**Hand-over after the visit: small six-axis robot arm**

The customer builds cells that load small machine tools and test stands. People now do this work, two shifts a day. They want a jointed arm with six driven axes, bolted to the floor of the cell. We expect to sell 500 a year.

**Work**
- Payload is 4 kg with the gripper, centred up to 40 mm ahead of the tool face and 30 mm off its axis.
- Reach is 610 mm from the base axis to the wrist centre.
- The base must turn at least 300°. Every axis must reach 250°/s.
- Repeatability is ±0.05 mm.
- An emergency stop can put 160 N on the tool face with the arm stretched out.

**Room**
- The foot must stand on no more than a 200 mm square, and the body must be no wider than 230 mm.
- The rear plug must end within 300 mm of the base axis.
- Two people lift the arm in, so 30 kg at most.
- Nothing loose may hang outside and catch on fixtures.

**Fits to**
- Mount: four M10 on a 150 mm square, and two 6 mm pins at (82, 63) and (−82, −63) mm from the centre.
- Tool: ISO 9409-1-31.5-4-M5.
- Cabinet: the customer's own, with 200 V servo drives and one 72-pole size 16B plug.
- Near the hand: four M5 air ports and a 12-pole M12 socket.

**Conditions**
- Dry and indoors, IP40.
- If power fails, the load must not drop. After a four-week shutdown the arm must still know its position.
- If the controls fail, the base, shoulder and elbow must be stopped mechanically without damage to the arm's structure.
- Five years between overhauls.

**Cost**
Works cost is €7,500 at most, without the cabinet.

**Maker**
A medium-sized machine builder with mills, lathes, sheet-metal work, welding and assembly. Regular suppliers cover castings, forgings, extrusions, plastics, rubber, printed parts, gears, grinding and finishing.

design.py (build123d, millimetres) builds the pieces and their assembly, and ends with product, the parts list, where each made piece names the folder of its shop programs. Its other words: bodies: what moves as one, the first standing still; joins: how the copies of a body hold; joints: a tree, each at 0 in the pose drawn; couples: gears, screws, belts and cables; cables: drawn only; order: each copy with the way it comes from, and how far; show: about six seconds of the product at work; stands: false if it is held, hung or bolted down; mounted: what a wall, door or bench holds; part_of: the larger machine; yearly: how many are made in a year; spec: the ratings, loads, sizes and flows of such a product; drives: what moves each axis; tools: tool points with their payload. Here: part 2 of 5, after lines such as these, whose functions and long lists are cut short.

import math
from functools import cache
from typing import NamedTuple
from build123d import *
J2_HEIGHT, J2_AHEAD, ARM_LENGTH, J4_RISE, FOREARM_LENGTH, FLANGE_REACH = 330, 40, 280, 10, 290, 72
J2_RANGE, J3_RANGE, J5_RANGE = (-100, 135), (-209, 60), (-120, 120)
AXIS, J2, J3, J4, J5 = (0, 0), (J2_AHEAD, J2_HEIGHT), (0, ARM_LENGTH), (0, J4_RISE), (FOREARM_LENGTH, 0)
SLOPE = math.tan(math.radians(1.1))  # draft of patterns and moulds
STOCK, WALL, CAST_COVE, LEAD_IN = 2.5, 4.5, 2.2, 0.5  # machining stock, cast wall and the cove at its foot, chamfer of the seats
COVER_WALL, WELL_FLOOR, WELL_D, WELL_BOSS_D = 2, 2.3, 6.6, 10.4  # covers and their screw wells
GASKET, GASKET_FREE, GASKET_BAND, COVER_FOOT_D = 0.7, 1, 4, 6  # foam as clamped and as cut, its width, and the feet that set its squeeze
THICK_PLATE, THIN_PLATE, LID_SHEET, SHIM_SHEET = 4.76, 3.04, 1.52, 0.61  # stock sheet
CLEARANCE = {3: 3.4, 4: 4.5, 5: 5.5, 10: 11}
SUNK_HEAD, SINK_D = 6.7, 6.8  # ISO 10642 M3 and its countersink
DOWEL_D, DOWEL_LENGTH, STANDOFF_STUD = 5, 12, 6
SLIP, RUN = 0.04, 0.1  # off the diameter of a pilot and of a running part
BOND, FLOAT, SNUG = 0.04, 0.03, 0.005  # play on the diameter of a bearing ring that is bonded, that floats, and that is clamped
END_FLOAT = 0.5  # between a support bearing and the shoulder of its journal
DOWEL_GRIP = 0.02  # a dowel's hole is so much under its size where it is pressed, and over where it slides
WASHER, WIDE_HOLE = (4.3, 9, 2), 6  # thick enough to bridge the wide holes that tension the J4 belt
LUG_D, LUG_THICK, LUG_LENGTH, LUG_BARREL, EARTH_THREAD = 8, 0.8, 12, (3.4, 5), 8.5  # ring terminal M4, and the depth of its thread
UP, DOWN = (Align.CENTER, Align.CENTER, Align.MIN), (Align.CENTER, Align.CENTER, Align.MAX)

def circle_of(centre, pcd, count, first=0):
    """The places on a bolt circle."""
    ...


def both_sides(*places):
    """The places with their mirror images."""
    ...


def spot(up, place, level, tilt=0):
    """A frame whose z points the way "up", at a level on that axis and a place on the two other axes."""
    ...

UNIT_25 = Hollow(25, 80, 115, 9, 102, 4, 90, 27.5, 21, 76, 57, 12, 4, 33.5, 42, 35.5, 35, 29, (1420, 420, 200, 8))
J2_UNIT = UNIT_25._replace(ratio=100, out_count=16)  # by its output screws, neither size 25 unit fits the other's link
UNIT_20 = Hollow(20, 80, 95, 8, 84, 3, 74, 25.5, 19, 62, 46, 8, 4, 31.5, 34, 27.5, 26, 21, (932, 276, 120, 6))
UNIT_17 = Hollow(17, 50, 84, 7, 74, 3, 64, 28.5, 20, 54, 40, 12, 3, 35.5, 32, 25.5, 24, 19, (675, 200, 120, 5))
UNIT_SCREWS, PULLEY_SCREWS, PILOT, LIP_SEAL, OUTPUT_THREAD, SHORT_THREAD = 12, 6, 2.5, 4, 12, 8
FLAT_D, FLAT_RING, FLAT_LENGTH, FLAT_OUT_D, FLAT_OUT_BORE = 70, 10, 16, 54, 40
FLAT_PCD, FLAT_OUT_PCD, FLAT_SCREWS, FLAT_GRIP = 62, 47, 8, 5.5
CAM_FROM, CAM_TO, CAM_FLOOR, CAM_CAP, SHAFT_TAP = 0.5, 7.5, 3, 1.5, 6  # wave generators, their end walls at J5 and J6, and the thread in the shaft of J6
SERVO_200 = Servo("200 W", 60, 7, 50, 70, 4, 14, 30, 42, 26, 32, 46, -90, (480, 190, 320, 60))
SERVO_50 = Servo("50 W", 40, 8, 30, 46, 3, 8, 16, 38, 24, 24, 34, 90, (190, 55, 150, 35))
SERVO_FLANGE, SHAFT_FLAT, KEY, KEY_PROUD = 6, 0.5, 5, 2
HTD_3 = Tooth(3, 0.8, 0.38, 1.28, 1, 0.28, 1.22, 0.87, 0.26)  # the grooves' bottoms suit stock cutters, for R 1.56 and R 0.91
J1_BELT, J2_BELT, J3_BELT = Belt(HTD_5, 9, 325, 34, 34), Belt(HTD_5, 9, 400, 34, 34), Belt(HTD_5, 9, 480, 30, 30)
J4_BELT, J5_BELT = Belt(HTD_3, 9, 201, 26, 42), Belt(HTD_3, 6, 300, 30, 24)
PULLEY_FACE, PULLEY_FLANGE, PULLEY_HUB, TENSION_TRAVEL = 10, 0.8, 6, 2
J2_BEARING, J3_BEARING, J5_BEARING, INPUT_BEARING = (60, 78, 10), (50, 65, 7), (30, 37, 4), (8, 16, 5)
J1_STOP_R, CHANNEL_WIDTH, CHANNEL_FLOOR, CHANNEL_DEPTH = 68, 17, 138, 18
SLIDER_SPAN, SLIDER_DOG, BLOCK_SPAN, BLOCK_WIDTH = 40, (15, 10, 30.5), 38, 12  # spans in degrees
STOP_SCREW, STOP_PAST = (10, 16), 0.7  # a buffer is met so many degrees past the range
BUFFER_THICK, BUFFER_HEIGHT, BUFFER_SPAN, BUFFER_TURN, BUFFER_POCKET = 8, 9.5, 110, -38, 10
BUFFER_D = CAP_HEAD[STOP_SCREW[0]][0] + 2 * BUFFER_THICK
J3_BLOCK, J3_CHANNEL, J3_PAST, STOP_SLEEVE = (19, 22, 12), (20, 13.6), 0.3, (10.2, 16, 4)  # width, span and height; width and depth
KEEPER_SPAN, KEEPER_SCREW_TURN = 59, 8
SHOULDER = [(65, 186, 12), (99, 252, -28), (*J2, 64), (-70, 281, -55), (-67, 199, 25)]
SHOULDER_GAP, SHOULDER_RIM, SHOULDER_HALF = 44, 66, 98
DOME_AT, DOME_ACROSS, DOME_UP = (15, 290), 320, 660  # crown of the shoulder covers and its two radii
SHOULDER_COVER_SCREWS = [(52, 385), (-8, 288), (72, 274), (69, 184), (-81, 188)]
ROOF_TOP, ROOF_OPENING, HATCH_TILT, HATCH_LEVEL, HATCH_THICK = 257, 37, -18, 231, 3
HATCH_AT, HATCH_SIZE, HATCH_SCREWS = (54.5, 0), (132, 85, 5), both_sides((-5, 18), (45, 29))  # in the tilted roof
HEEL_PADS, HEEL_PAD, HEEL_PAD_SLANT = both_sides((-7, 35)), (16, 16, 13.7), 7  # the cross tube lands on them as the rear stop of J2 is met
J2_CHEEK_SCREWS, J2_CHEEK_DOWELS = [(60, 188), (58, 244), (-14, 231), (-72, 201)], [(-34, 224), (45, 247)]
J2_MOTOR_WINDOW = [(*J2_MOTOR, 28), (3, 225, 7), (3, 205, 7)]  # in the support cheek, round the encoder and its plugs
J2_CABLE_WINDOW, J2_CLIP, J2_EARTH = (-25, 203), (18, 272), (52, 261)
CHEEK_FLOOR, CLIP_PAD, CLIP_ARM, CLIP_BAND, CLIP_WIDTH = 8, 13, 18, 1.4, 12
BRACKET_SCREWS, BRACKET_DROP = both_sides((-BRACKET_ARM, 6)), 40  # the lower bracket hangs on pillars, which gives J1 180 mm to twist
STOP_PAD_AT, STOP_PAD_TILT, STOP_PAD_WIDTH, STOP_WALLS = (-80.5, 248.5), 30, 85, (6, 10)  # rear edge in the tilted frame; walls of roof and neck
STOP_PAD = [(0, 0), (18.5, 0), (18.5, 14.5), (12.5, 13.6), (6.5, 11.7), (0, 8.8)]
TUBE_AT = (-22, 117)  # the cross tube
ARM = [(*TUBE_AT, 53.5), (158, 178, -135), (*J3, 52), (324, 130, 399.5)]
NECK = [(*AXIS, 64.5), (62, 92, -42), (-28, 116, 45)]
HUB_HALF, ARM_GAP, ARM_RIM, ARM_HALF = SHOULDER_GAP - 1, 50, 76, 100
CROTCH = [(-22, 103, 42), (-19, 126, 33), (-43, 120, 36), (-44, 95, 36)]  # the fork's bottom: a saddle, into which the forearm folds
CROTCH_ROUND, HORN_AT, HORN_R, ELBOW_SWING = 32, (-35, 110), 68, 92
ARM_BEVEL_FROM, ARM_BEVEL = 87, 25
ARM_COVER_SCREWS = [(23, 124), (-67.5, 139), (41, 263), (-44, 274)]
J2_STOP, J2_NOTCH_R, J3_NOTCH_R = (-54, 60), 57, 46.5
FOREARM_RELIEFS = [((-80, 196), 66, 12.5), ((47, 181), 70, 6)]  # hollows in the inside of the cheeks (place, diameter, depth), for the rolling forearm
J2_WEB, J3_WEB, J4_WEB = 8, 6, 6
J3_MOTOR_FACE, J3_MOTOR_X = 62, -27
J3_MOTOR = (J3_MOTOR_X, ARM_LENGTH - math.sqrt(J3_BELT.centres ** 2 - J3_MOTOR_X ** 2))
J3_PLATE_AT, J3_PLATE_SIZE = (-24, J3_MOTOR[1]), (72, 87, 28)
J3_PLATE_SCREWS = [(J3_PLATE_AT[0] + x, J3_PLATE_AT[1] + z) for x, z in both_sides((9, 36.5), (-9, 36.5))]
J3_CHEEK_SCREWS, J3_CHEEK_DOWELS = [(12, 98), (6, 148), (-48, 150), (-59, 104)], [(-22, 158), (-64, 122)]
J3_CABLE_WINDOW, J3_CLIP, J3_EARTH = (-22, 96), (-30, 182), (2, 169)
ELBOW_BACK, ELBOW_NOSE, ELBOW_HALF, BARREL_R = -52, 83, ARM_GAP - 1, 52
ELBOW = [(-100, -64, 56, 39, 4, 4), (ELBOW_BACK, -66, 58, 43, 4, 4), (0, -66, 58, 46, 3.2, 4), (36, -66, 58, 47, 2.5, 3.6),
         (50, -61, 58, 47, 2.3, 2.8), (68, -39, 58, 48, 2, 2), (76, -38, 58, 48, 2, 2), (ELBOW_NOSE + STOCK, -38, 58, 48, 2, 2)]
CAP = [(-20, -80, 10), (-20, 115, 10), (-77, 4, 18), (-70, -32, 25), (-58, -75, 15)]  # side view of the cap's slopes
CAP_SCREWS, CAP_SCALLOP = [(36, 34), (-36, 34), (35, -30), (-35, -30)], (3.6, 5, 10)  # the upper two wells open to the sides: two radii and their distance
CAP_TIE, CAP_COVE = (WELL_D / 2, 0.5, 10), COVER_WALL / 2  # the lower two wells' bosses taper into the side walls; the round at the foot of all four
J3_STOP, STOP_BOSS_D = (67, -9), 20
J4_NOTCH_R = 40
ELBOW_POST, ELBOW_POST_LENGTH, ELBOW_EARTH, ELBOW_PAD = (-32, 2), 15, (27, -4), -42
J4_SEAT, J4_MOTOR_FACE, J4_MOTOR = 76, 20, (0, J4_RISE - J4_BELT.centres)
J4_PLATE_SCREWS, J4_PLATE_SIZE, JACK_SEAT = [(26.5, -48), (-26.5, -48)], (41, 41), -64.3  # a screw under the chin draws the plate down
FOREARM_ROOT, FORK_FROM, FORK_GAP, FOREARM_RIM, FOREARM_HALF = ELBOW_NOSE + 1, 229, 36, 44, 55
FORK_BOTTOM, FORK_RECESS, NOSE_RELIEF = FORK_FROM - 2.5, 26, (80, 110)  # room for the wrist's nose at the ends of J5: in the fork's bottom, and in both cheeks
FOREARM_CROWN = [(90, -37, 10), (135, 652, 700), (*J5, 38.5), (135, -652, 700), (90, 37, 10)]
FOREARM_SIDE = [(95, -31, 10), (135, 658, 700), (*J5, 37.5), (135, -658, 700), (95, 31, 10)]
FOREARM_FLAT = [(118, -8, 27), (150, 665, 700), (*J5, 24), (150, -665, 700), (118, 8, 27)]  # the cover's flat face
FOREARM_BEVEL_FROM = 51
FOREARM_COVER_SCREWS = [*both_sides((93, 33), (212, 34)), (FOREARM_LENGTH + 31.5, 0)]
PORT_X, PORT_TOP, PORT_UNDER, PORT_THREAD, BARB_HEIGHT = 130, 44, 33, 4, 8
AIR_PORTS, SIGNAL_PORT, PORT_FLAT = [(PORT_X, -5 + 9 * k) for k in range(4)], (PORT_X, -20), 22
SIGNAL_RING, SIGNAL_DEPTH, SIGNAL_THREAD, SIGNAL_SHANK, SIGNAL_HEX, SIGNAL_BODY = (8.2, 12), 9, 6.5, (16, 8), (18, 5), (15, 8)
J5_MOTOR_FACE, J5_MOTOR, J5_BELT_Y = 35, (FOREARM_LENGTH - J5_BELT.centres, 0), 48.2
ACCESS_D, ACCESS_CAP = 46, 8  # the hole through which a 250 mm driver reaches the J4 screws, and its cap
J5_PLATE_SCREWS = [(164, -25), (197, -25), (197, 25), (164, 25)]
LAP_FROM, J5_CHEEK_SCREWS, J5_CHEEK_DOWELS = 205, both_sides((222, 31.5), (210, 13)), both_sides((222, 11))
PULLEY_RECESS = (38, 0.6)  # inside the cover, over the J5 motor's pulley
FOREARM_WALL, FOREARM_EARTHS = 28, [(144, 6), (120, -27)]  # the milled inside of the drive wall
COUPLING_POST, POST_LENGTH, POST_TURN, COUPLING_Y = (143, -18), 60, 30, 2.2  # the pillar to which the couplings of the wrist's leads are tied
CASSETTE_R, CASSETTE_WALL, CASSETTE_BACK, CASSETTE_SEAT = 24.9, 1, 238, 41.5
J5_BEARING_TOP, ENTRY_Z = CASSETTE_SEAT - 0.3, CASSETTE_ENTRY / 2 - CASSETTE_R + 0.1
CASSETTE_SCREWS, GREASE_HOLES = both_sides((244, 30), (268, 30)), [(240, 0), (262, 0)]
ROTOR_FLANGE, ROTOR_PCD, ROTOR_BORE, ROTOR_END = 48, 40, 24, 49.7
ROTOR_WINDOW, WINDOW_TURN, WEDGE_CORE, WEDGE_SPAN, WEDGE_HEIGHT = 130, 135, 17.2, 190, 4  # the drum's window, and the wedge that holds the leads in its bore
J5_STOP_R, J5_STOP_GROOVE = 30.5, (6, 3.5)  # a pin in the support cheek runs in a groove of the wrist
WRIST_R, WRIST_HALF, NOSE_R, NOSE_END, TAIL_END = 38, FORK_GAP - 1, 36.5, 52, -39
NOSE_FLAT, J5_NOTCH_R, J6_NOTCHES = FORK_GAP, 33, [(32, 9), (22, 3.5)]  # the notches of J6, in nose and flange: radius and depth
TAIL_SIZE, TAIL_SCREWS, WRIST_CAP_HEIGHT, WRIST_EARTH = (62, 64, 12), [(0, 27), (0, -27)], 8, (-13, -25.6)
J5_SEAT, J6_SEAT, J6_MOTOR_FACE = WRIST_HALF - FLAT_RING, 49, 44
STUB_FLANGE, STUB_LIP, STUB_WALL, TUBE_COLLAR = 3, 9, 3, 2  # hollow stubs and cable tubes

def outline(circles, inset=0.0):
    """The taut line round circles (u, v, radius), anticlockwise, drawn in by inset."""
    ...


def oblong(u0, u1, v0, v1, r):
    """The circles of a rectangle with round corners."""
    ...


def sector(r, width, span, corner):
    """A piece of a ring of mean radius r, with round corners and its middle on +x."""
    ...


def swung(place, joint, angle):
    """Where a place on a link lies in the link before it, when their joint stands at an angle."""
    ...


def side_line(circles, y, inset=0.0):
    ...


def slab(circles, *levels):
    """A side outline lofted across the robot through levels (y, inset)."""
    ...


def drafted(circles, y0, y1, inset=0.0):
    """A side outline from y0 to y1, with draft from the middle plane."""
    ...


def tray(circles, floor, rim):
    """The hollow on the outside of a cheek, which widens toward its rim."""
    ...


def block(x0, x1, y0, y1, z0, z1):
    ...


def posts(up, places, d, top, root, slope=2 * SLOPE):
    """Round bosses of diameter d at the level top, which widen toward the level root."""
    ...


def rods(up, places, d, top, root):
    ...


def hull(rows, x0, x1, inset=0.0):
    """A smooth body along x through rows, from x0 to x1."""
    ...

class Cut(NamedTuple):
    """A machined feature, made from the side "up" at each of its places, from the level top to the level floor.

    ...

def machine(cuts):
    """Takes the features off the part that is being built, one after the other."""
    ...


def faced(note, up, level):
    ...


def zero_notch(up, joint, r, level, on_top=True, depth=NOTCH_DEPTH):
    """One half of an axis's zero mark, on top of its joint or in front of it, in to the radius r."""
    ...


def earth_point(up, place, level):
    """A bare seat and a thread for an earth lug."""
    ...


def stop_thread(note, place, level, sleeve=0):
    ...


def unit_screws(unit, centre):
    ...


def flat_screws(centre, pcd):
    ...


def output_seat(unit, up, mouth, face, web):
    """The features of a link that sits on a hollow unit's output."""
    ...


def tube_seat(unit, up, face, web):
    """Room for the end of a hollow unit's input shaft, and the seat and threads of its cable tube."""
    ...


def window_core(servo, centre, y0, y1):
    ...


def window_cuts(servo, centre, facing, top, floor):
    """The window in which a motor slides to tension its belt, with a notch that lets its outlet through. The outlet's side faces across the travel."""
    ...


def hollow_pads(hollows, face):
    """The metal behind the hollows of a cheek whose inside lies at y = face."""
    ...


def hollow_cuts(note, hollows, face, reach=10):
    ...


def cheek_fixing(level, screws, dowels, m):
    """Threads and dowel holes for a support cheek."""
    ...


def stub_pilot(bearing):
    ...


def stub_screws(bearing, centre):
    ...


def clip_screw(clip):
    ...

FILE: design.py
def support_cheek(circles, gap, rim, joint, bearing, cover_screws, screws, clip, earth, window, pads, motor=None):
    """A cheek as cast: a tray with bosses for its stub, screws, cable clip and earth lug, a window (place, diameter) for the harness and one (circles) for a motor."""
    floor, seat = -gap - WALL, -gap - CHEEK_FLOOR - STOCK
    with BuildPart() as hollow:
        add(tray(circles, floor, -rim))
        add(posts("-Y", cover_screws, 9, -rim - 3 * STOCK, floor), mode=Mode.SUBTRACT)
        add(posts("-Y", [joint], stub_pilot(bearing) + 2 * STUB_LIP, seat, floor) + posts("-Y", screws, 16, seat, floor), mode=Mode.SUBTRACT)
        add(posts("-Y", [*clip_screw(clip), earth], 12, -gap - CLIP_PAD - STOCK, floor) + pads, mode=Mode.SUBTRACT)
    with BuildPart() as cheek:
        add(drafted(circles, -rim - STOCK, STOCK - gap))
        add(hollow.part, mode=Mode.SUBTRACT)
        for place, d in [(joint, stub_pilot(bearing) - 2 * STOCK - 1), window]:
            add(posts("+Y", [place], d, STOCK - gap, -gap - 15), mode=Mode.SUBTRACT)
        if motor:
            add(slab(motor, (STOCK - gap, 0), (-gap - 15, -0.7)), mode=Mode.SUBTRACT)
    return cheek.part


def support_cuts(gap, rim, joint, bearing, cover_screws, screws, dowels, clip, earth):
    seat = -gap - CHEEK_FLOOR
    return [faced("joint face", "+Y", -gap),
            Cut("drill", "cheek screws", "+Y", screws, CLEARANCE[5], -gap, seat - STOCK),
            faced("rim", "-Y", -rim),
            Cut("bore", "seat of the stub's flange", "-Y", [joint], stub_pilot(bearing) + 2 * STUB_LIP + 1, seat - STOCK, seat),
            Cut("seat", "stub", "-Y", [joint], stub_pilot(bearing), seat, 1 - gap),
            Cut("spot", "cheek screws", "-Y", screws, 10, -rim, seat),
            Cut("spot", "clip boss", "-Y", clip_screw(clip), 14, -gap - CLIP_PAD - STOCK, -gap - CLIP_PAD),
            Cut("drill", "dowel holes", "-Y", dowels, DOWEL_D - 0.2, seat - STOCK, -gap),
            Cut("ream", "dowel holes", "-Y", dowels, DOWEL_D + DOWEL_GRIP, seat - STOCK, -gap),
            Cut("thread", "stub screws", "-Y", stub_screws(bearing, joint), 4, seat, -gap),
            Cut("tap", "clip screw", "-Y", clip_screw(clip), 5, -gap - CLIP_PAD, 8.5 - gap - CLIP_PAD),
            *earth_point("-Y", earth, -gap - CLIP_PAD),
            Cut("tap", "cover screws", "-Y", cover_screws, 3, -rim, 6 - rim)]


J2_POCKET = (swung(J2_STOP, J2, J2_RANGE[0] - STOP_PAST), BUFFER_D + BOND, BUFFER_POCKET)  # round the place where the stop's head meets its buffer


@cache
def shoulder_cheek_body():
    return support_cheek(SHOULDER, SHOULDER_GAP, SHOULDER_RIM, J2, J2_BEARING, SHOULDER_COVER_SCREWS, J2_CHEEK_SCREWS, J2_CLIP, J2_EARTH,
                         (J2_CABLE_WINDOW, 34), hollow_pads([J2_POCKET], -SHOULDER_GAP), J2_MOTOR_WINDOW)


SHOULDER_CHEEK_CUTS = [
    *support_cuts(SHOULDER_GAP, SHOULDER_RIM, J2, J2_BEARING, SHOULDER_COVER_SCREWS, J2_CHEEK_SCREWS, J2_CHEEK_DOWELS, J2_CLIP, J2_EARTH),
    *hollow_cuts("pocket of the J2 buffer", [J2_POCKET], -SHOULDER_GAP),
    *hollow_cuts("way in for the stop screw", [(swung(J2_STOP, J2, J2_RANGE[0] + 10), 22, BUFFER_POCKET)], -SHOULDER_GAP),
    Cut("thread", "cable bracket screws", "+Y", [(J2_CABLE_WINDOW[0] + x, J2_CABLE_WINDOW[1] + z) for x, z in BRACKET_SCREWS], 3, -SHOULDER_GAP, -SHOULDER_GAP - WALL),
]


def make_shoulder_cheek():
    with BuildPart() as cheek:
        add(shoulder_cheek_body())
        machine(SHOULDER_CHEEK_CUTS)
    return cheek.part


J2_OUT = SHOULDER_GAP - UNIT_25.out_z


@cache
def upper_arm_body():
    """Hub, neck, cross tube and drive cheek, with the fork's gap still full."""
    floor, rim = ARM_GAP + 1 + WALL, ARM_RIM + STOCK
    with BuildPart() as hollow:  # belt room under the cover
        add(tray(ARM, floor, ARM_RIM))
        add(posts("+Y", [J3], 98, ARM_GAP + 10, floor) + posts("+Y", [TUBE_AT], 100, J3_MOTOR_FACE + STOCK, floor), mode=Mode.SUBTRACT)
        add(posts("+Y", ARM_COVER_SCREWS, 9, rim + 2 * STOCK, floor) + hollow_pads(FOREARM_RELIEFS, ARM_GAP), mode=Mode.SUBTRACT)
    with BuildPart() as body:
        add(drafted(ARM, -ARM_GAP - STOCK, rim))
        add(drafted(NECK, -HUB_HALF - STOCK, HUB_HALF + STOCK))
        add(hollow.part, mode=Mode.SUBTRACT)
        add(posts("-Y", [AXIS], UNIT_25.flange - 4, 32.5, ARM_GAP) + posts("-Y", [AXIS], UNIT_25.out_d - 6, J2_OUT + STOCK, ARM_GAP), mode=Mode.SUBTRACT)
    return body.part


@cache
def upper_arm_gap():
    """The fork's gap with its round crotch."""
    half = ARM_GAP + 1
    with BuildPart() as gap:
        add(rods("+Y", [HORN_AT], 500, half, -half))
        extrude(Face(side_line(CROTCH, -half)), amount=2 * half, dir=(0, 1, 0), mode=Mode.SUBTRACT)
        fillet([edge for face in gap.faces().filter_by(Plane.XZ) for edge in face.inner_wires()[0].edges()], CROTCH_ROUND)
        add(rods("+Y", [HORN_AT], 480, 0, -half - STOCK)[0] - rods("+Y", [HORN_AT], 2 * HORN_R, 0, -half - STOCK)[0])
        add(block(-100, 100, -ARM_RIM, ARM_RIM, TUBE_AT[1] - 47, ARM_LENGTH + 60), mode=Mode.INTERSECT)
        add(drafted(NECK, -HUB_HALF - STOCK, HUB_HALF + STOCK), mode=Mode.SUBTRACT)
        add(rods("+Y", [J3], 2 * ELBOW_SWING, 0, -half - STOCK))
        add(rods("-Y", [J3], 2 * BARREL_R + 2, ARM_GAP - STOCK, half), mode=Mode.SUBTRACT)
        add(rods("+Y", [J3], UNIT_20.body - 2 * STOCK, ARM_RIM, 0))
    return gap.part


@cache
def upper_arm_room():
    """The cored inside of hub, neck and cross tube."""
    end, side, web = -ARM_GAP - STOCK, HUB_HALF - WALL, J2_OUT - J2_WEB - STOCK
    with BuildPart() as room:
        add(slab(NECK, (-side, WALL + 0.5), (side, WALL + 0.5)))
        add(posts("-Y", [AXIS], 84, web, side, 1.5)[0] & rods("-Y", [AXIS], 128, web, side)[0], mode=Mode.SUBTRACT)
        add(rods("+Y", [AXIS], J2_BEARING[1] + 12, J2_BEARING[2] + 3 - HUB_HALF, -side) + rods("+Y", [J2_STOP], 22, -15, -side), mode=Mode.SUBTRACT)
        add(rods("+Y", [NECK[1][:2]], 2 * (STOP_WALLS[1] - NECK[1][2]), side, -side), mode=Mode.SUBTRACT)
        under_saddle = slab(CROTCH, (-55, -14), (-36, 0.5), (-22, WALL), (22, WALL), (36, 0.5), (55, -14))
        add(rods("+Y", [TUBE_AT], 90, ARM_GAP + 1, end)[0] & under_saddle)
        add(rods("+Y", J3_CHEEK_SCREWS + J3_CHEEK_DOWELS, 17, -33, end), mode=Mode.SUBTRACT)
        add(window_core(SERVO_200, J3_MOTOR, ARM_GAP, ARM_RIM))
        add(rods("-Y", [AXIS], J2_BEARING[1] - 11, -HUB_HALF - STOCK, 0))
    return room.part


UPPER_ARM_CUTS = [
    faced("face for the support cheek", "-Y", -ARM_GAP),
    Cut("fan", "side of hub and neck", "-Y", [TUBE_AT], (108, 380), -HUB_HALF - STOCK, -HUB_HALF),
    Cut("bore", "shoulder of the bearing", "-Y", [AXIS], J2_BEARING[1] - 6, -HUB_HALF, -28),
    Cut("bore", "seat of the J2 screws", "-Y", [AXIS], J2_BEARING[1] - 7, J2_OUT - J2_WEB - STOCK, J2_OUT - J2_WEB),
    Cut("seat", "J2 support bearing, bonded", "-Y", [AXIS], J2_BEARING[1] + BOND, -HUB_HALF, J2_BEARING[2] - HUB_HALF),
    Cut("bore", "seat of the J3 reducer's flange", "-Y", [J3], 2 * BARREL_R + 4, ARM_GAP - STOCK, ARM_GAP),
    Cut("seat", "J3 reducer", "-Y", [J3], UNIT_20.body, ARM_GAP, ARM_GAP + 11),
    Cut("thread", "J3 reducer screws", "-Y", unit_screws(UNIT_20, J3), 3, ARM_GAP, ARM_GAP + 10),
    *hollow_cuts("relief for the forearm", FOREARM_RELIEFS, ARM_GAP, 2 * ARM_GAP),
    stop_thread("J2 stop", J2_STOP, HUB_HALF),
    *cheek_fixing(ARM_GAP, J3_CHEEK_SCREWS, J3_CHEEK_DOWELS, 5),
    faced("rim of the drive cheek", "+Y", ARM_RIM),
    Cut("fan", "side of hub and neck", "+Y", [TUBE_AT], (108, 380), HUB_HALF + STOCK, HUB_HALF),
    Cut("bore", "room for the reducer's flange", "+Y", [AXIS], UNIT_25.flange + 2, HUB_HALF, 30),
    *output_seat(J2_UNIT, "+Y", 30, J2_OUT, J2_WEB),
    Cut("bore", "room for the hollow shaft", "+Y", [AXIS], UNIT_25.shaft + 3, J2_OUT, J2_OUT - 2),
    zero_notch("+Y", AXIS, J2_NOTCH_R, HUB_HALF, on_top=False),
    Cut("pocket", "seat of the J3 motor plate", "+Y", [J3_PLATE_AT], [size + TENSION_TRAVEL for size in J3_PLATE_SIZE], ARM_RIM, J3_MOTOR_FACE),
    *window_cuts(SERVO_200, J3_MOTOR, (1, 0), J3_MOTOR_FACE, ARM_GAP),
    Cut("thread", "J3 motor plate screws", "+Y", J3_PLATE_SCREWS, 4, J3_MOTOR_FACE, ARM_GAP + 1),
    Cut("tap", "cover screws", "+Y", ARM_COVER_SCREWS, 3, ARM_RIM, ARM_RIM - 6),
]


def make_upper_arm():
    with BuildPart() as arm:
        add(upper_arm_body())
        add(upper_arm_gap(), mode=Mode.SUBTRACT)
        add(upper_arm_room(), mode=Mode.SUBTRACT)
        machine(UPPER_ARM_CUTS)
    return arm.part


# The path of the J3 stop's head: its radius, the middle of the arc that it leaves free, and the angles from there to a block's nose and tail
J3_STOP_R = math.hypot(*J3_STOP)
J3_STOP_MIDDLE = math.degrees(math.atan2(J3_STOP[1], J3_STOP[0])) - sum(J3_RANGE) / 2 - 180
J3_NOSE = 180 - (J3_RANGE[1] - J3_RANGE[0]) / 2 - J3_PAST - math.degrees(math.asin(STOP_SLEEVE[1] / 2 / J3_STOP_R))
J3_TAIL = J3_NOSE - J3_BLOCK[1]
J3_STOPS = spot("-Y", J3, -ARM_GAP) * Rot(0, 0, J3_STOP_MIDDLE)
KEEPER_SCREWS = both_sides(*circle_of(AXIS, 2 * J3_STOP_R, 1, KEEPER_SCREW_TURN))


def channel_pads():
    """The metal round the two channels of the J3 stop, and a lower bridge between their ends, over which the harness runs."""
    pads = []
    for turn, span, depth in ((0, 2 * J3_TAIL, CHEEK_FLOOR), *[(side * (J3_TAIL + 18), 48, J3_CHANNEL[1] + WALL) for side in (1, -1)]):
        feet = [Pos(0, 0, z) * sector(J3_STOP_R, J3_CHANNEL[0] + 2 * WALL + flare, span + flare, 3 + flare / 2).outer_wire() for z, flare in ((0, 2), (depth, 0))]
        pads.append(J3_STOPS * Rot(0, 0, turn) * Solid.make_loft(feet, ruled=True))
    return pads


@cache
def arm_cheek_body():
    return support_cheek(ARM, ARM_GAP, ARM_RIM, J3, J3_BEARING, ARM_COVER_SCREWS, J3_CHEEK_SCREWS, J3_CLIP, J3_EARTH, (J3_CABLE_WINDOW, 38),
                         hollow_pads(FOREARM_RELIEFS, -ARM_GAP) + channel_pads())


ARM_CHEEK_CUTS = [
    *support_cuts(ARM_GAP, ARM_RIM, J3, J3_BEARING, ARM_COVER_SCREWS, J3_CHEEK_SCREWS, J3_CHEEK_DOWELS, J3_CLIP, J3_EARTH),
    *hollow_cuts("relief for the forearm", FOREARM_RELIEFS, -ARM_GAP),
    *[Cut("arc", "channel of a J3 stop", "+Y", [J3], (J3_STOP_R, J3_CHANNEL[0], 44, 5.6, side * (J3_TAIL + 22) - J3_STOP_MIDDLE), -ARM_GAP, -ARM_GAP - J3_CHANNEL[1])
      for side in (1, -1)],
    Cut("arc", "seat of the keeper", "+Y", [J3], (J3_STOP_R, J3_CHANNEL[0] + 1, KEEPER_SPAN + 1, 5.6, -J3_STOP_MIDDLE), -ARM_GAP, -ARM_GAP - LID_SHEET),
    Cut("thread", "keeper screws", "+Y", [swung(place, J3, -J3_STOP_MIDDLE) for place in KEEPER_SCREWS], 3, -ARM_GAP - LID_SHEET, -ARM_GAP - CHEEK_FLOOR),
    zero_notch("+Y", J3, J3_NOTCH_R, -ARM_GAP),
]


def make_arm_cheek():
    with BuildPart() as cheek:
        add(arm_cheek_body())
        machine(ARM_CHEEK_CUTS)
    return cheek.part


J3_OUT, J4_PLATE_SEAT = ARM_GAP - UNIT_20.out_z, J4_MOTOR_FACE + THICK_PLATE
J4_SCREW_SEAT = J4_PLATE_SEAT + 13.5
JACK_SCREW, J4_PLATE_EDGE = (J4_MOTOR_FACE + THICK_PLATE / 2, 0), J4_MOTOR[1] - J4_PLATE_SIZE[1] / 2


@cache
def elbow_body():
    """The flowing housing with its chin, crossed by the barrel of J3."""
    end = ELBOW_HALF + STOCK
    with BuildPart() as body:
        add(hull(ELBOW, ELBOW_BACK - STOCK, ELBOW_NOSE + STOCK))
        add(posts("+Y", [AXIS], 2 * (BARREL_R - SLOPE * end), end, 0, SLOPE))
        add(posts("-Y", [AXIS], 2 * (BARREL_R - SLOPE * end), -end, 0, SLOPE))
        add(posts("-Y", [J3_STOP], STOP_BOSS_D, -end, -30))
        add(posts("-Y", [AXIS], UNIT_20.flange - 5, 40.5, end + 1) + posts("-Y", [AXIS], UNIT_20.out_d - 6, J3_OUT + STOCK, end), mode=Mode.SUBTRACT)
    return body.part


@cache
def elbow_room():
    """The cored motor room, belt room and J4 bore."""
    back = ELBOW_BACK - STOCK
    with BuildPart() as room:
        add(hull(ELBOW, back - 1, J4_PLATE_SEAT - STOCK, WALL))
        add(rods("-Y", [AXIS], 81, J3_OUT - J3_WEB - STOCK, ELBOW_HALF) + rods("-Y", [AXIS], 102, 34, ELBOW_HALF), mode=Mode.SUBTRACT)
        add(rods("+Y", [AXIS], J3_BEARING[1] + 10, -37, -ELBOW_HALF), mode=Mode.SUBTRACT)
        add(rods("+X", CAP_SCREWS, 10, ELBOW_BACK + 11, back - 2), mode=Mode.SUBTRACT)
        for (y, z), r in ((ELBOW_POST, WALL), (ELBOW_EARTH, 5.5)):
            extrude(Plane.YZ.offset(ELBOW_PAD - STOCK) * Face(outline([(y, z, r), (1.5 * y, z, r)])), amount=16, dir=(1, 0, 0), mode=Mode.SUBTRACT)
        extrude(Plane.YZ.offset(10) * Face(outline([(*J4_MOTOR, 17.5), (*J4, 24.5)])), amount=39, dir=(1, 0, 0))
        add(rods("+X", [J4], UNIT_17.body - 2 * STOCK, ELBOW_NOSE + 2 * STOCK, J4_SEAT - UNIT_17.depth))
        add(rods("-Y", [AXIS], J3_BEARING[1] - 10, -ELBOW_HALF - STOCK, 0))
    return room.part


ELBOW_CUTS = [
    faced("support side", "-Y", -ELBOW_HALF),
    Cut("bore", "seat of the J3 screws", "-Y", [AXIS], J3_BEARING[1] - 5, -ELBOW_HALF, J3_OUT - J3_WEB),
    Cut("seat", "J3 support bearing, bonded", "-Y", [AXIS], J3_BEARING[1] + BOND, -ELBOW_HALF, J3_BEARING[2] - ELBOW_HALF),
    stop_thread("J3 stop", J3_STOP, ELBOW_HALF, STOP_SLEEVE[2]),
    zero_notch("-Y", AXIS, J3_NOTCH_R, -ELBOW_HALF),
    faced("drive side", "+Y", ELBOW_HALF),
    Cut("bore", "room for the reducer's flange", "+Y", [AXIS], UNIT_20.flange + 1.5, ELBOW_HALF, 38),
    *output_seat(UNIT_20, "+Y", 38, J3_OUT, J3_WEB),
    Cut("bore", "room for the hollow shaft", "+Y", [AXIS], UNIT_20.shaft + 3, J3_OUT, J3_OUT - 2),
    faced("seat of the cap", "-X", ELBOW_BACK),
    Cut("pocket", "seat and guide of the J4 motor plate", "-X", [J4_MOTOR], (J4_PLATE_SIZE[0] + 0.4, J4_PLATE_SIZE[1] + TENSION_TRAVEL, 7.2), J4_PLATE_SEAT - STOCK, J4_PLATE_SEAT),
    Cut("pocket", "necks of its ears", "-X", [(0, J4_PLATE_SCREWS[0][1])], (2 * J4_PLATE_SCREWS[0][0], 15, 7.2), J4_PLATE_SEAT - STOCK, J4_PLATE_SEAT),
    Cut("spot", "ears of the J4 motor plate", "-X", J4_PLATE_SCREWS, 14.5, J4_PLATE_SEAT - STOCK, J4_PLATE_SEAT),
    Cut("tap", "cap screws", "-X", CAP_SCREWS, 3, ELBOW_BACK, ELBOW_BACK + 6),
    Cut("spot", "boss of the harness post", "-X", [ELBOW_POST], 12, ELBOW_PAD - STOCK, ELBOW_PAD),
    Cut("tap", "harness post", "-X", [ELBOW_POST], 4, ELBOW_PAD, ELBOW_PAD + 8),
    *earth_point("-X", ELBOW_EARTH, ELBOW_PAD),
    faced("nose", "+X", ELBOW_NOSE),
    Cut("bore", "seat of the J4 reducer's flange", "+X", [J4], UNIT_17.flange + 1, ELBOW_NOSE, J4_SEAT),
    Cut("seat", "J4 reducer", "+X", [J4], UNIT_17.body, J4_SEAT, J4_SEAT - UNIT_17.depth - 1),
    Cut("tap", "J4 reducer screws", "+X", unit_screws(UNIT_17, J4), 3, J4_SEAT, J4_SEAT - 6),
    Cut("spot", "J4 motor plate screws", "+X", J4_PLATE_SCREWS, 11, 64, J4_SCREW_SEAT),
    Cut("drill", "J4 motor plate screws, with play to tension the belt", "+X", J4_PLATE_SCREWS, WIDE_HOLE, J4_SCREW_SEAT, J4_PLATE_SEAT),
    zero_notch("+X", J4, J4_NOTCH_R, ELBOW_NOSE),
    Cut("spot", "tension screw of the J4 belt", "-Z", [JACK_SCREW], 7, JACK_SEAT - 3, JACK_SEAT),
    Cut("drill", "tension screw of the J4 belt", "-Z", [JACK_SCREW], CLEARANCE[3], JACK_SEAT, J4_PLATE_EDGE),
]


def make_elbow():
    with BuildPart() as elbow:
        add(elbow_body())
        add(elbow_room(), mode=Mode.SUBTRACT)
        machine(ELBOW_CUTS)
    return elbow.part


J4_OUT, J5_OUT = J4_SEAT + UNIT_17.out_z, J5_SEAT + FLAT_LENGTH
# The seat of the J5 input bearings opens into the fork, and is cut in one set-up with the pilot of the reducer
INPUT_LIP, J5_PILOT_PLAY = 1, 0.02
INPUT_FLOOR = FOREARM_RIM - INPUT_LIP
INPUT_BOSS = INPUT_FLOOR - 2 * INPUT_BEARING[2]

@cache
def forearm_skin():
    """The crowned, tapering forearm from side to side."""
    end = FOREARM_RIM + STOCK
    side = [(x - 3 * (x < 100), z, r) for x, z, r in FOREARM_SIDE]  # with stock on the root
    return Solid.make_loft([side_line(side, -end), side_line(FOREARM_CROWN, 0), side_line(side, end)])


@cache
def forearm_body():
    with BuildPart() as body:
        add(forearm_skin())
        add(slab(oblong(108, 204, -31, 31, 6), (J5_MOTOR_FACE + STOCK, 0.5), (FOREARM_RIM + 2 * STOCK, 0)), mode=Mode.SUBTRACT)
    return body.part


@cache
def forearm_gap():
    """The fork's gap and the place of the support cheek."""
    end = -FOREARM_RIM - 2 * STOCK
    with BuildPart() as gap:
        add([block(FORK_FROM, 340, end, FORK_GAP + 1.5, -50, 50), block(LAP_FROM + STOCK, FORK_FROM, end, -FORK_GAP - STOCK, -50, 50)])
        add(block(FORK_BOTTOM, FORK_FROM, -FORK_RECESS, FORK_RECESS, -50, 50))
        add(rods("-Y", [J5], NOSE_RELIEF[1] - 3, FORK_GAP - STOCK, FORK_GAP + 1.5) + rods("-Y", [J5], 26, INPUT_BOSS - STOCK, FORK_GAP), mode=Mode.SUBTRACT)
    return gap.part


@cache
def forearm_room():
    """The cored inside with its two side windows."""
    root, end = J4_OUT + J4_WEB + STOCK, FOREARM_RIM + STOCK
    with BuildPart() as room:
        add(Solid.make_loft([side_line(FOREARM_SIDE, -end, WALL), side_line(FOREARM_CROWN, 0, WALL), side_line(FOREARM_SIDE, end, WALL)]))
        add(block(root, FORK_BOTTOM - WALL, WALL - FOREARM_RIM, J5_MOTOR_FACE - 6, -50, 50), mode=Mode.INTERSECT)
        add([block(LAP_FROM - 2, FORK_FROM, -end, -24, -50, 50), block(PORT_X - 15, PORT_X + 15, -end, end, PORT_UNDER - STOCK, 50)], mode=Mode.SUBTRACT)
        add(block(root, J5_MOTOR[0] - 31, FOREARM_WALL - STOCK, end, -50, 50), mode=Mode.SUBTRACT)
        add(slab(oblong(root, LAP_FROM - 3, STOCK - PORT_UNDER, PORT_UNDER - STOCK, 7), (-end, 0), (-30, 0)))
        add(slab(oblong(J5_MOTOR[0] - 32, LAP_FROM - 3, 1 - PORT_UNDER, PORT_UNDER - 1, 7), (-end, 0), (-30, 0)))
        add(window_core(SERVO_50, J5_MOTOR, 20, end))
        add(rods("+X", [AXIS], ACCESS_D - 2 * STOCK, FORK_BOTTOM, FORK_BOTTOM - 2 * WALL))
    return room.part


FOREARM_CUTS = [
    faced("drive side", "+Y", FOREARM_RIM),
    Cut("pocket", "seat of the J5 motor plate", "+Y", [J5_MOTOR], (52, 62, 5), FOREARM_RIM, J5_MOTOR_FACE),
    *window_cuts(SERVO_50, J5_MOTOR, (0, 1), J5_MOTOR_FACE, J5_MOTOR_FACE - 7),
    Cut("drill", "J5 input shaft", "+Y", [J5], 13, FOREARM_RIM, INPUT_BOSS - STOCK),
    Cut("drill", "J5 output screws", "+Y", flat_screws(J5, FLAT_OUT_PCD), CLEARANCE[3], FOREARM_RIM, J5_OUT),
    Cut("sink", "J5 output screws", "+Y", flat_screws(J5, FLAT_OUT_PCD), SINK_D, FOREARM_RIM, FOREARM_RIM - 2),
    Cut("thread", "J5 motor plate screws", "+Y", J5_PLATE_SCREWS, 3, J5_MOTOR_FACE, J5_MOTOR_FACE - 6),
    Cut("thread", "earth screws and coupling post", "+Y", [*FOREARM_EARTHS, COUPLING_POST], 4, J5_MOTOR_FACE + STOCK, FOREARM_WALL - STOCK),
    Cut("tap", "cover screws", "+Y", FOREARM_COVER_SCREWS[:4], 3, FOREARM_RIM, FOREARM_RIM - 6),
    Cut("thread", "front cover screw", "+Y", FOREARM_COVER_SCREWS[4:], 3, FOREARM_RIM, FORK_GAP - STOCK),
    faced("cable side", "-Y", -FOREARM_RIM),
    Cut("pocket", "lap for the support cheek", "-Y", [(LAP_FROM + 20, 0)], (40, 112, 10), -FOREARM_RIM, -FORK_GAP),
    Cut("pocket", "seats of the J4 screws and the air fittings", "-Y", [(J4_OUT + J4_WEB + 24, 0)], (48, 2 * PORT_UNDER, 9.6), -FOREARM_RIM, FOREARM_WALL),
    Cut("seat", "J5 input bearings, bonded", "-Y", [J5], INPUT_BEARING[1] + BOND, INPUT_BOSS, INPUT_FLOOR),
    Cut("bore", "bearing boss", "-Y", [J5], 28, INPUT_BOSS - STOCK, INPUT_BOSS),
    Cut("ring", "inside of the drive cheek", "-Y", [J5], (23, 82), INPUT_BOSS, FORK_GAP),
    Cut("ring", "relief for the wrist's nose", "-Y", [J5], NOSE_RELIEF, FORK_GAP - STOCK, FORK_GAP + 2),
    Cut("ring", "pilot of the J5 output", "-Y", [J5], (23, FLAT_OUT_D + J5_PILOT_PLAY), FORK_GAP, J5_OUT),
    Cut("tap", "cover screws", "-Y", FOREARM_COVER_SCREWS[:2], 3, -FOREARM_RIM, 6 - FOREARM_RIM),
    *cheek_fixing(FORK_GAP, J5_CHEEK_SCREWS, J5_CHEEK_DOWELS, 4),
    faced("root", "-X", FOREARM_ROOT),
    Cut("bore", "room for the reducer's screws", "-X", [AXIS], UNIT_17.pcd + 8, FOREARM_ROOT, FOREARM_ROOT + 3),
    *output_seat(UNIT_17, "-X", FOREARM_ROOT + 3, J4_OUT, J4_WEB),
    *tube_seat(UNIT_17, "-X", J4_OUT, J4_WEB),
    zero_notch("-X", AXIS, J4_NOTCH_R, FOREARM_ROOT),
    Cut("bore", "access cap", "+X", [AXIS], ACCESS_D, FORK_BOTTOM, FORK_BOTTOM - WALL - 1),
    Cut("pocket", "flat for the tool ports", "+Z", [(PORT_X, 0)], (PORT_FLAT, 100, 9.6), PORT_TOP + 5, PORT_TOP),
    Cut("thread", "air ports", "+Z", AIR_PORTS, 5, PORT_TOP, PORT_UNDER),
    Cut("thread", "signal socket", "+Z", [SIGNAL_PORT], SIGNAL_SHANK[0], PORT_TOP, PORT_UNDER),
]


def make_forearm():
    with BuildPart() as forearm:
        add(forearm_body())
        add(forearm_gap(), mode=Mode.SUBTRACT)
        add(forearm_room(), mode=Mode.SUBTRACT)
        machine(FOREARM_CUTS)
    return forearm.part


@cache
def forearm_cheek_body():
    with BuildPart() as body:
        add(forearm_skin())
        add(slab(oblong(LAP_FROM - STOCK, 350, -70, 70, 5), (-FOREARM_RIM - 2 * STOCK, 0.4), (STOCK - FORK_GAP, 0)), mode=Mode.INTERSECT)
        add(posts("+Y", [J5], J5_BEARING[1] - 8, STOCK - FORK_GAP, -FOREARM_RIM - STOCK), mode=Mode.SUBTRACT)
    return body.part


CASSETTE_MIDDLE, SEAT_R, J5_STOP = ((CASSETTE_BACK + J5[0]) / 2, 0), CASSETTE_R + CASSETTE_WALL + 0.2, (J5[0], -J5_STOP_R)
FOREARM_CHEEK_CUTS = [
    faced("joint face", "+Y", -FORK_GAP),
    Cut("ring", "relief for the wrist's nose", "+Y", [J5], NOSE_RELIEF, -FORK_GAP, -FORK_GAP - 1.5),
    Cut("drill", "cheek screws", "+Y", J5_CHEEK_SCREWS, CLEARANCE[4], -FORK_GAP, -FOREARM_RIM - STOCK),
    zero_notch("+Y", J5, J5_NOTCH_R, -FORK_GAP),
    faced("cover side", "-Y", -FOREARM_RIM),
    faced("rear edge", "-X", LAP_FROM + 0.2),
    Cut("pocket", "seat of the cassette", "-Y", [CASSETTE_MIDDLE], (J5[0] - CASSETTE_BACK + 2 * SEAT_R, 2 * SEAT_R, SEAT_R - 0.1), -FOREARM_RIM, -CASSETTE_SEAT),
    Cut("pocket", "corner of that seat", "-Y", [(CASSETTE_BACK - 9, -SEAT_R / 2)], (28.6, SEAT_R, 3.2), -FOREARM_RIM, -CASSETTE_SEAT),
    Cut("pocket", "way for the leads", "-Y", [(LAP_FROM + 10, 4 - SEAT_R)], (30, 8, 3.2), -FOREARM_RIM, -CASSETTE_SEAT),
    Cut("bore", "shoulder of the bearing", "-Y", [J5], J5_BEARING[1] - 2, -FOREARM_RIM, 0.5 - FORK_GAP),
    Cut("seat", "J5 support bearing, bonded", "-Y", [J5], J5_BEARING[1] + BOND, -CASSETTE_SEAT, J5_BEARING[2] - J5_BEARING_TOP),
    Cut("spot", "cheek screws", "-Y", J5_CHEEK_SCREWS, 8, -FOREARM_RIM, 4.2 - FOREARM_RIM),
    Cut("drill", "dowel holes", "-Y", [*J5_CHEEK_DOWELS, J5_STOP], DOWEL_D - 0.2, -FOREARM_RIM, -FORK_GAP),
    Cut("ream", "dowel holes", "-Y", J5_CHEEK_DOWELS, DOWEL_D + DOWEL_GRIP, -FOREARM_RIM, -FORK_GAP),
    Cut("ream", "J5 stop pin", "-Y", [J5_STOP], DOWEL_D - DOWEL_GRIP, -FOREARM_RIM, -FORK_GAP),
    Cut("thread", "cover and cassette screws", "-Y", FOREARM_COVER_SCREWS[2:] + CASSETTE_SCREWS, 3, -FOREARM_RIM, -FORK_GAP),
]


def make_forearm_cheek():
    with BuildPart() as cheek:
        add(forearm_cheek_body())
        machine(FOREARM_CHEEK_CUTS)
    return cheek.part


@cache
def wrist_body():
    """The hub of J5, crossed by the nose of J6, with a tail for the motor's cap."""
    end = WRIST_HALF + STOCK
    with BuildPart() as body:
        add(posts("+Y", [AXIS], 2 * WRIST_R - 1, end, 0, SLOPE) + posts("-Y", [AXIS], 2 * WRIST_R - 1, -end, 0, SLOPE))
        add(rods("+X", [AXIS], 2 * NOSE_R, NOSE_END + STOCK, 0))
        add(drafted(oblong(TAIL_END - STOCK, 0, -TAIL_SIZE[1] / 2, TAIL_SIZE[1] / 2, 2), -TAIL_SIZE[0] / 2, TAIL_SIZE[0] / 2))
    return body.part


@cache
def wrist_room():
    """The cored room of the J6 motor, with a channel for its leads."""
    back = TAIL_END - STOCK - 1
    with BuildPart() as room:
        extrude(Plane.YZ.offset(back) * Face(outline(oblong(-22, 20.5 - STOCK, -22, 22, 7))), amount=J6_MOTOR_FACE - STOCK - back, dir=(1, 0, 0))
        extrude(Plane.YZ.offset(back) * Face(outline(oblong(-27, 0, -15, 15, 2))), amount=-back, dir=(1, 0, 0))
        add(slab(oblong(-28, 11, -11.5, 11.5, 5), (-29, 0), (0, 0)))
        add(rods("+X", [AXIS], SERVO_50.pilot - 2 * STOCK, NOSE_END + STOCK, 0))
    return room.part


ROTOR_SEAT = 3 - WRIST_HALF
J5_STOP_SPAN = 2 * (J5_RANGE[1] + STOP_PAST + math.degrees(math.asin(DOWEL_D / 2 / J5_STOP_R)))
WRIST_CUTS = [
    Cut("bore", "cable side", "-Y", [AXIS], 2 * WRIST_R + 6, -WRIST_HALF - STOCK, -WRIST_HALF),
    Cut("seat", "cassette rotor", "-Y", [AXIS], ROTOR_FLANGE, -WRIST_HALF, ROTOR_SEAT),
    Cut("bore", "cable way", "-Y", [AXIS], ROTOR_BORE + 8, ROTOR_SEAT, -21),
    Cut("arc", "groove of the J5 stop", "-Y", [AXIS], (J5_STOP_R, J5_STOP_GROOVE[0], J5_STOP_SPAN, DOWEL_D / 2, -90), -WRIST_HALF, J5_STOP_GROOVE[1] - WRIST_HALF),
    zero_notch("-Y", AXIS, J5_NOTCH_R, -WRIST_HALF),
    Cut("tap", "rotor screws", "-Y", circle_of(AXIS, ROTOR_PCD, 4, WINDOW_TURN), 3, ROTOR_SEAT, ROTOR_SEAT + 6),
    Cut("bore", "drive side", "+Y", [AXIS], 2 * WRIST_R + 6, WRIST_HALF + STOCK, WRIST_HALF),
    *[Cut("pocket", "skim of the nose's side", up, [(NOSE_END - 7, 0)], (24, 30, 7.2), side * (NOSE_R + STOCK), side * NOSE_FLAT) for up, side in (("+Y", 1), ("-Y", -1))],
    Cut("seat", "J5 reducer", "+Y", [AXIS], FLAT_D, WRIST_HALF, J5_SEAT),
    Cut("tap", "J5 reducer screws", "+Y", flat_screws(AXIS, FLAT_PCD), 3, J5_SEAT, J5_SEAT - 6),
    faced("seat of the cap", "-X", TAIL_END),
    Cut("pocket", "room and seat of the J6 motor", "-X", [AXIS], (41, 43, 8), TAIL_END, J6_MOTOR_FACE),
    Cut("tap", "cap screws", "-X", TAIL_SCREWS, 3, TAIL_END, TAIL_END + 7),
    Cut("tap", "earth screw", "-X", [WRIST_EARTH], 4, TAIL_END, TAIL_END + EARTH_THREAD),
    faced("nose", "+X", NOSE_END),
    Cut("seat", "J6 reducer", "+X", [AXIS], FLAT_D, NOSE_END, J6_SEAT),
    Cut("seat", "pilot of the J6 motor", "+X", [AXIS], SERVO_50.pilot, J6_SEAT, J6_MOTOR_FACE - 1),
    Cut("tap", "J6 reducer screws", "+X", flat_screws(AXIS, FLAT_PCD), 3, J6_SEAT, J6_SEAT - 6),
    Cut("thread", "J6 motor screws", "+X", circle_of(AXIS, SERVO_50.pcd, 2, 45), 3, J6_SEAT, J6_MOTOR_FACE),
    zero_notch("+X", AXIS, J6_NOTCHES[0][0], NOSE_END, depth=J6_NOTCHES[0][1]),
]


def make_wrist():
    with BuildPart() as wrist:
        add(wrist_body())
        add(wrist_room(), mode=Mode.SUBTRACT)
        machine(WRIST_CUTS)
    return wrist.part


# ======================================================================== Mouldings
def moulded(skin, room, up, screws, rim, feet=GASKET):
    """The outside of a cover with its screw wells, and its inside with their bosses. Feet under the wells reach through the gasket to the metal."""
    out = int(up[0] + "1")
    inward = {"+": "-", "-": "+"}[up[0]] + up[1]
    with BuildPart() as outside:
        add(skin)
        add(posts(inward, screws, WELL_D, rim + out * WELL_FLOOR, rim + out * 50, SLOPE), mode=Mode.SUBTRACT)
        if feet:
            add(posts(inward, screws, COVER_FOOT_D, rim - out * feet, rim))
        add(rods(inward, screws, CLEARANCE[3], rim - out * feet, rim + out * 5), mode=Mode.SUBTRACT)
    with BuildPart() as inside:
        add(room)
        add(posts(inward, screws, WELL_BOSS_D, rim, rim + out * 50, SLOPE), mode=Mode.SUBTRACT)
    return outside.part, inside.part


def shell(form):
    with BuildPart() as cover:
        add(form[0])
        add(form[1], mode=Mode.SUBTRACT)
    return cover.part


def other_hand(part):
    with BuildPart() as twin:
        add(part)
        mirror(about=Plane.XZ, mode=Mode.REPLACE)
    return twin.part


def domed(wall):
    """The shoulder cover's crowned shape, a wall's thickness under its skin."""
    with BuildPart() as dome:
        add(drafted(SHOULDER, SHOULDER_RIM + GASKET, SHOULDER_HALF + 2, wall))
        with Locations(Location((DOME_AT[0], SHOULDER_HALF - DOME_UP, DOME_AT[1]), (0, 90, 0))):
            Torus(DOME_UP - DOME_ACROSS, DOME_ACROSS - wall, mode=Mode.INTERSECT)
        crown = [edge for face in dome.faces().filter_by(GeomType.TORUS) for edge in face.edges()]
        fillet([edge for edge in crown if crown.count(edge) == 1], 5 - wall)
    return dome.part


@cache
def shoulder_cover_form():
    return moulded(domed(0), domed(COVER_WALL), "+Y", SHOULDER_COVER_SCREWS, SHOULDER_RIM + GASKET)


def make_left_shoulder_cover():
    return shell(shoulder_cover_form())


def make_right_shoulder_cover():
    return other_hand(make_left_shoulder_cover())


def bevelled(lines, radius):
    """A cover's shape through three lines: its rim, the foot of its bevel and the edge of its flat face."""
    with BuildPart() as lid:
        add(Solid.make_loft(lines, ruled=True))
        fillet([edge for edges in lid.edges().filter_by(Plane.XZ).group_by(Axis.Y)[1:] for edge in edges], radius)
    return lid.part


@cache
def arm_cover_form():
    rim = ARM_RIM + GASKET
    skin, room = (bevelled([side_line(ARM, rim, SLOPE * rim + wall), side_line(ARM, ARM_BEVEL_FROM - 0.6 * wall, SLOPE * ARM_BEVEL_FROM + wall),
                            side_line(ARM, ARM_HALF - wall, ARM_BEVEL + wall / 4)], 8 - wall) for wall in (0, COVER_WALL))
    return moulded(skin, room, "+Y", ARM_COVER_SCREWS, rim)


def make_left_arm_cover():
    return shell(arm_cover_form())


def make_right_arm_cover():
    return other_hand(make_left_arm_cover())


def cushion(wall):
    """The forearm cover's shape: it rises from the rim and curves over to a crease round the flat face."""
    lines = []
    for t in (0, 0.25, 0.5, 0.75, 1):
        share = 0.1 * t + 0.9 * t * t
        circles = [[a + (b - a) * share for a, b in zip(rim, flat)] for rim, flat in zip(FOREARM_SIDE, FOREARM_FLAT)]
        y = (1 - t) ** 2 * (FOREARM_RIM + GASKET) + 2 * t * (1 - t) * (FOREARM_BEVEL_FROM - 0.8 * wall) + t * t * (FOREARM_HALF - wall)
        lines.append(side_line(circles, y, wall * (1 - 0.8 * share)))
    return Solid.make_loft(lines)


@cache
def forearm_cover_form():
    recess = posts("+Y", [J5_MOTOR], PULLEY_RECESS[0], FOREARM_HALF - COVER_WALL + PULLEY_RECESS[1], FOREARM_HALF - COVER_WALL - 1, 3)
    return moulded(cushion(0), cushion(COVER_WALL) + recess, "+Y", FOREARM_COVER_SCREWS, FOREARM_RIM + GASKET)


def make_forearm_cover():
    return shell(forearm_cover_form())


def scallops(screws, sizes, wall):
    """Flutes that run from screws of the elbow cap out through its sides, a wall's thickness wider all round."""
    (inner, outer, apart), floor = sizes, ELBOW_BACK - GASKET - WELL_FLOOR + 2 * wall
    plans = [[(y, z, inner), (y + math.copysign(apart, y), z, outer)] for y, z in screws]
    return [Solid.make_loft([Plane.YZ.offset(floor - rise) * outline(plan, -wall - SLOPE * rise) for rise in (0, 50)], ruled=True) for plan in plans]


def sloped(wall):
    """The elbow cap's shape: the housing's section, cut off by the slopes of its side view, with a scallop for each upper screw."""
    with BuildPart() as cap:
        add(hull(ELBOW, ELBOW[0][0], ELBOW_BACK - GASKET, wall))
        add(slab(CAP, (-60, wall), (60, wall)), mode=Mode.INTERSECT)
        side = cap.faces().filter_by(GeomType.BSPLINE).sort_by(SortBy.AREA)[-1]
        fillet([edge for edge in side.edges() if edge.bounding_box().max.X < ELBOW_BACK - 2], 5 - wall)
        ties = scallops(CAP_SCREWS[2:], CAP_TIE, wall) if wall else []
        add(scallops(CAP_SCREWS[:2], CAP_SCALLOP, wall) + ties, mode=Mode.SUBTRACT)
        if wall:
            fillet([edge for edge in cap.edges(Select.NEW) if edge.bounding_box().min.X < ELBOW_BACK - 2], CAP_COVE)
    return cap.part


@cache
def elbow_cap_form():
    return moulded(sloped(0), sloped(COVER_WALL), "-X", CAP_SCREWS, ELBOW_BACK - GASKET)


def make_elbow_cap():
    return shell(elbow_cap_form())


def dished(wall):
    with BuildPart() as dish:
        with BuildSketch():
            RectangleRounded(TAIL_SIZE[0] - 2 * wall, TAIL_SIZE[1] - 2 * wall, TAIL_SIZE[2] - wall)
        extrude(amount=WRIST_CAP_HEIGHT - wall, taper=3)
        fillet(dish.edges().group_by(Axis.Z)[-1], 3 - wall)
    return dish.part


@cache
def wrist_cap_form():
    return moulded(dished(0), dished(COVER_WALL), "+Z", TAIL_SCREWS, 0, feet=0)


def make_wrist_cap():
    return shell(wrist_cap_form())


def make_battery_hatch():
    with BuildPart() as hatch:
        with BuildSketch():
            RectangleRounded(*HATCH_SIZE)
            with Locations(*[(x - HATCH_AT[0] - 3, y + math.copysign(3, y)) for x, y in HEEL_PADS]):
                RectangleRounded(HEEL_PAD[0] + 12, HEEL_PAD[1] + 12, 3, mode=Mode.SUBTRACT)
        extrude(amount=HATCH_THICK, taper=2)
        with Locations(*[(x - HATCH_AT[0], y) for x, y in HATCH_SCREWS]):
            Hole(CLEARANCE[3] / 2)
    return hatch.part


def make_stop_buffer():
    """The urethane crescent that receives the head of a stop screw."""
    with BuildPart() as buffer:
        extrude(sector((BUFFER_D - BUFFER_THICK) / 2, BUFFER_THICK, BUFFER_SPAN, 2), amount=BUFFER_HEIGHT, taper=1)
    return buffer.part


def make_heel_pad():
    length, width, height = HEEL_PAD
    with BuildPart() as pad:
        Box(length, width, 2 * height, align=UP)
        split(bisect_by=Plane(Location((0, 0, height), (0, HEEL_PAD_SLANT, 0))), keep=Keep.BOTTOM)
    return pad.part


def make_lead_wedge():
    """Pressed into the cassette's rotor, its core squeezes the wrist's leads against the bore."""
    with BuildPart() as wedge:
        with BuildSketch():
            Circle(ROTOR_BORE / 2 + RUN)
            add(Rot(0, 0, 180) * sector(WEDGE_CORE / 2 + 4, 8, 360 - WEDGE_SPAN, 1.5), mode=Mode.SUBTRACT)
        extrude(amount=WEDGE_HEIGHT, taper=1)
    return wedge.part


def make_stop_pad():
    """The forward stop of J2, which also closes the gap under the hub. Its face follows the hollow of the neck."""
    with BuildPart() as pad:
        with BuildSketch():
            Polygon(*STOP_PAD, align=None)
        extrude(amount=STOP_PAD_WIDTH / 2, both=True)
    return pad.part


# ======================================================================== Turned and milled pieces
def slider_plan():
    return sector(J1_STOP_R, CHANNEL_WIDTH - 1, SLIDER_SPAN, 1.5)


def block_plan():
    return sector(J1_STOP_R, BLOCK_WIDTH, BLOCK_SPAN, 3)


DOG = oblong(J1_STOP_R - SLIDER_DOG[0] / 2, J1_STOP_R + SLIDER_DOG[0] / 2, -SLIDER_DOG[1] / 2, SLIDER_DOG[1] / 2, 1.5)


def make_stop_slider():
    """The turntable above its dog keeps it in its channel."""
    with BuildPart() as slider:
        extrude(slider_plan(), amount=CHANNEL_DEPTH)
        extrude(Face(outline(DOG)), amount=SLIDER_DOG[2], dir=(0, 0, 1))
    return slider.part


def make_stop_block():
    with BuildPart() as buffer:
        extrude(block_plan(), amount=CHANNEL_DEPTH)
    return buffer.part


def j3_block_plan():
    return sector(J3_STOP_R, *J3_BLOCK[:2], 5.6)


def make_j3_stop_block():
    with BuildPart() as buffer:
        extrude(j3_block_plan(), amount=J3_BLOCK[2])
    return buffer.part


def tip_circle(tooth, teeth):
    return teeth * tooth.pitch / math.pi - 2 * tooth.land


def groove_centre(tooth, teeth):
    return tip_circle(tooth, teeth) / 2 - tooth.depth + tooth.groove_r


@cache
def toothed(tooth, teeth):
    """The section of an HTD pulley. Each groove flares into two tip radii, which clear the root fillets of the belt's tooth."""
    with BuildSketch() as wheel:
        Circle(tip_circle(tooth, teeth) / 2)
        with PolarLocations(groove_centre(tooth, teeth), teeth):
            Circle(tooth.groove_r, mode=Mode.SUBTRACT)
        fillet(wheel.vertices(), tooth.tip_r)
    return wheel.sketch


def pulley_cuts(unit):
    return [Cut("drill", "input shaft screws", "+Z", circle_of(AXIS, unit.in_pcd, PULLEY_SCREWS), CLEARANCE[3], 0, -PULLEY_FACE / 2)]


def input_pulley(unit, belt):
    """A hollow HTD pulley, piloted and screwed on the input shaft of a reducer."""
    profile = toothed(belt.tooth, belt.driven)
    with BuildPart() as pulley:
        extrude(profile, amount=PULLEY_FACE / 2, both=True)
        Hole(unit.bore / 2)
        machine([Cut("seat", "input shaft", "+Z", [AXIS], unit.in_d, PULLEY_FACE / 2, 0), *pulley_cuts(unit)])
    return pulley.part


def make_pulley_25():
    return input_pulley(UNIT_25, J1_BELT)


def make_pulley_20():
    return input_pulley(UNIT_20, J3_BELT)


def make_pulley_17():
    return input_pulley(UNIT_17, J4_BELT)


SHAFT_HALF, SHAFT_COLLAR = J5_BELT.width / 2 + 0.5, 10.4
SHAFT_SHOULDER, SHAFT_TIP, SHAFT_FLAT_LENGTH = INPUT_FLOOR - J5_BELT_Y, J5_SEAT + CAM_FROM + CAM_FLOOR + 0.5 - J5_BELT_Y, 4.3
SHAFT_SCREW_SEAT, SHAFT_WELL = J5_SEAT + CAM_FROM + 20 - J5_BELT_Y, 6
PULLEY_SHAFT_CUTS = [
    Cut("pocket", "flat for the wave generator", "-Z", [(INPUT_BEARING[0] / 2 - SHAFT_FLAT + 3.5, 0)], (7, 16, 3.2), SHAFT_TIP, SHAFT_TIP + SHAFT_FLAT_LENGTH),
]


def make_pulley_shaft():
    """The input of J5. Its flat turns the wave generator, and a screw through it draws that against the two bearings."""
    profile = toothed(HTD_3, J5_BELT.driven)
    with BuildPart() as shaft:
        Cylinder((INPUT_BEARING[0] - SNUG) / 2, -SHAFT_TIP, align=DOWN)
        chamfer(shaft.edges().sort_by(Axis.Z)[0], 0.4)
        Cylinder(SHAFT_COLLAR / 2, -SHAFT_SHOULDER, align=DOWN)
        extrude(profile, amount=SHAFT_HALF, both=True)
        with Locations((0, 0, SHAFT_HALF)):
            CounterBoreHole(CLEARANCE[3] / 2, SHAFT_WELL / 2, SHAFT_HALF - SHAFT_SCREW_SEAT)
        machine(PULLEY_SHAFT_CUTS)
    return shaft.part


def stub_outside(bearing):
    """The outside of a stub from its tip to its flange, as (radius, z)."""
    journal, pilot, shoulder = (bearing[0] - FLOAT) / 2, (stub_pilot(bearing) - SLIP) / 2, END_FLOAT - CHEEK_FLOOR - 1
    tip, rim = shoulder - END_FLOAT - bearing[2], stub_pilot(bearing) / 2 + STUB_LIP
    return [(journal - LEAD_IN, tip), (journal, tip + LEAD_IN), (journal, shoulder), (pilot - LEAD_IN, shoulder), (pilot, shoulder + LEAD_IN),
            (pilot, 0), (rim, 0), (rim, STUB_FLANGE)]
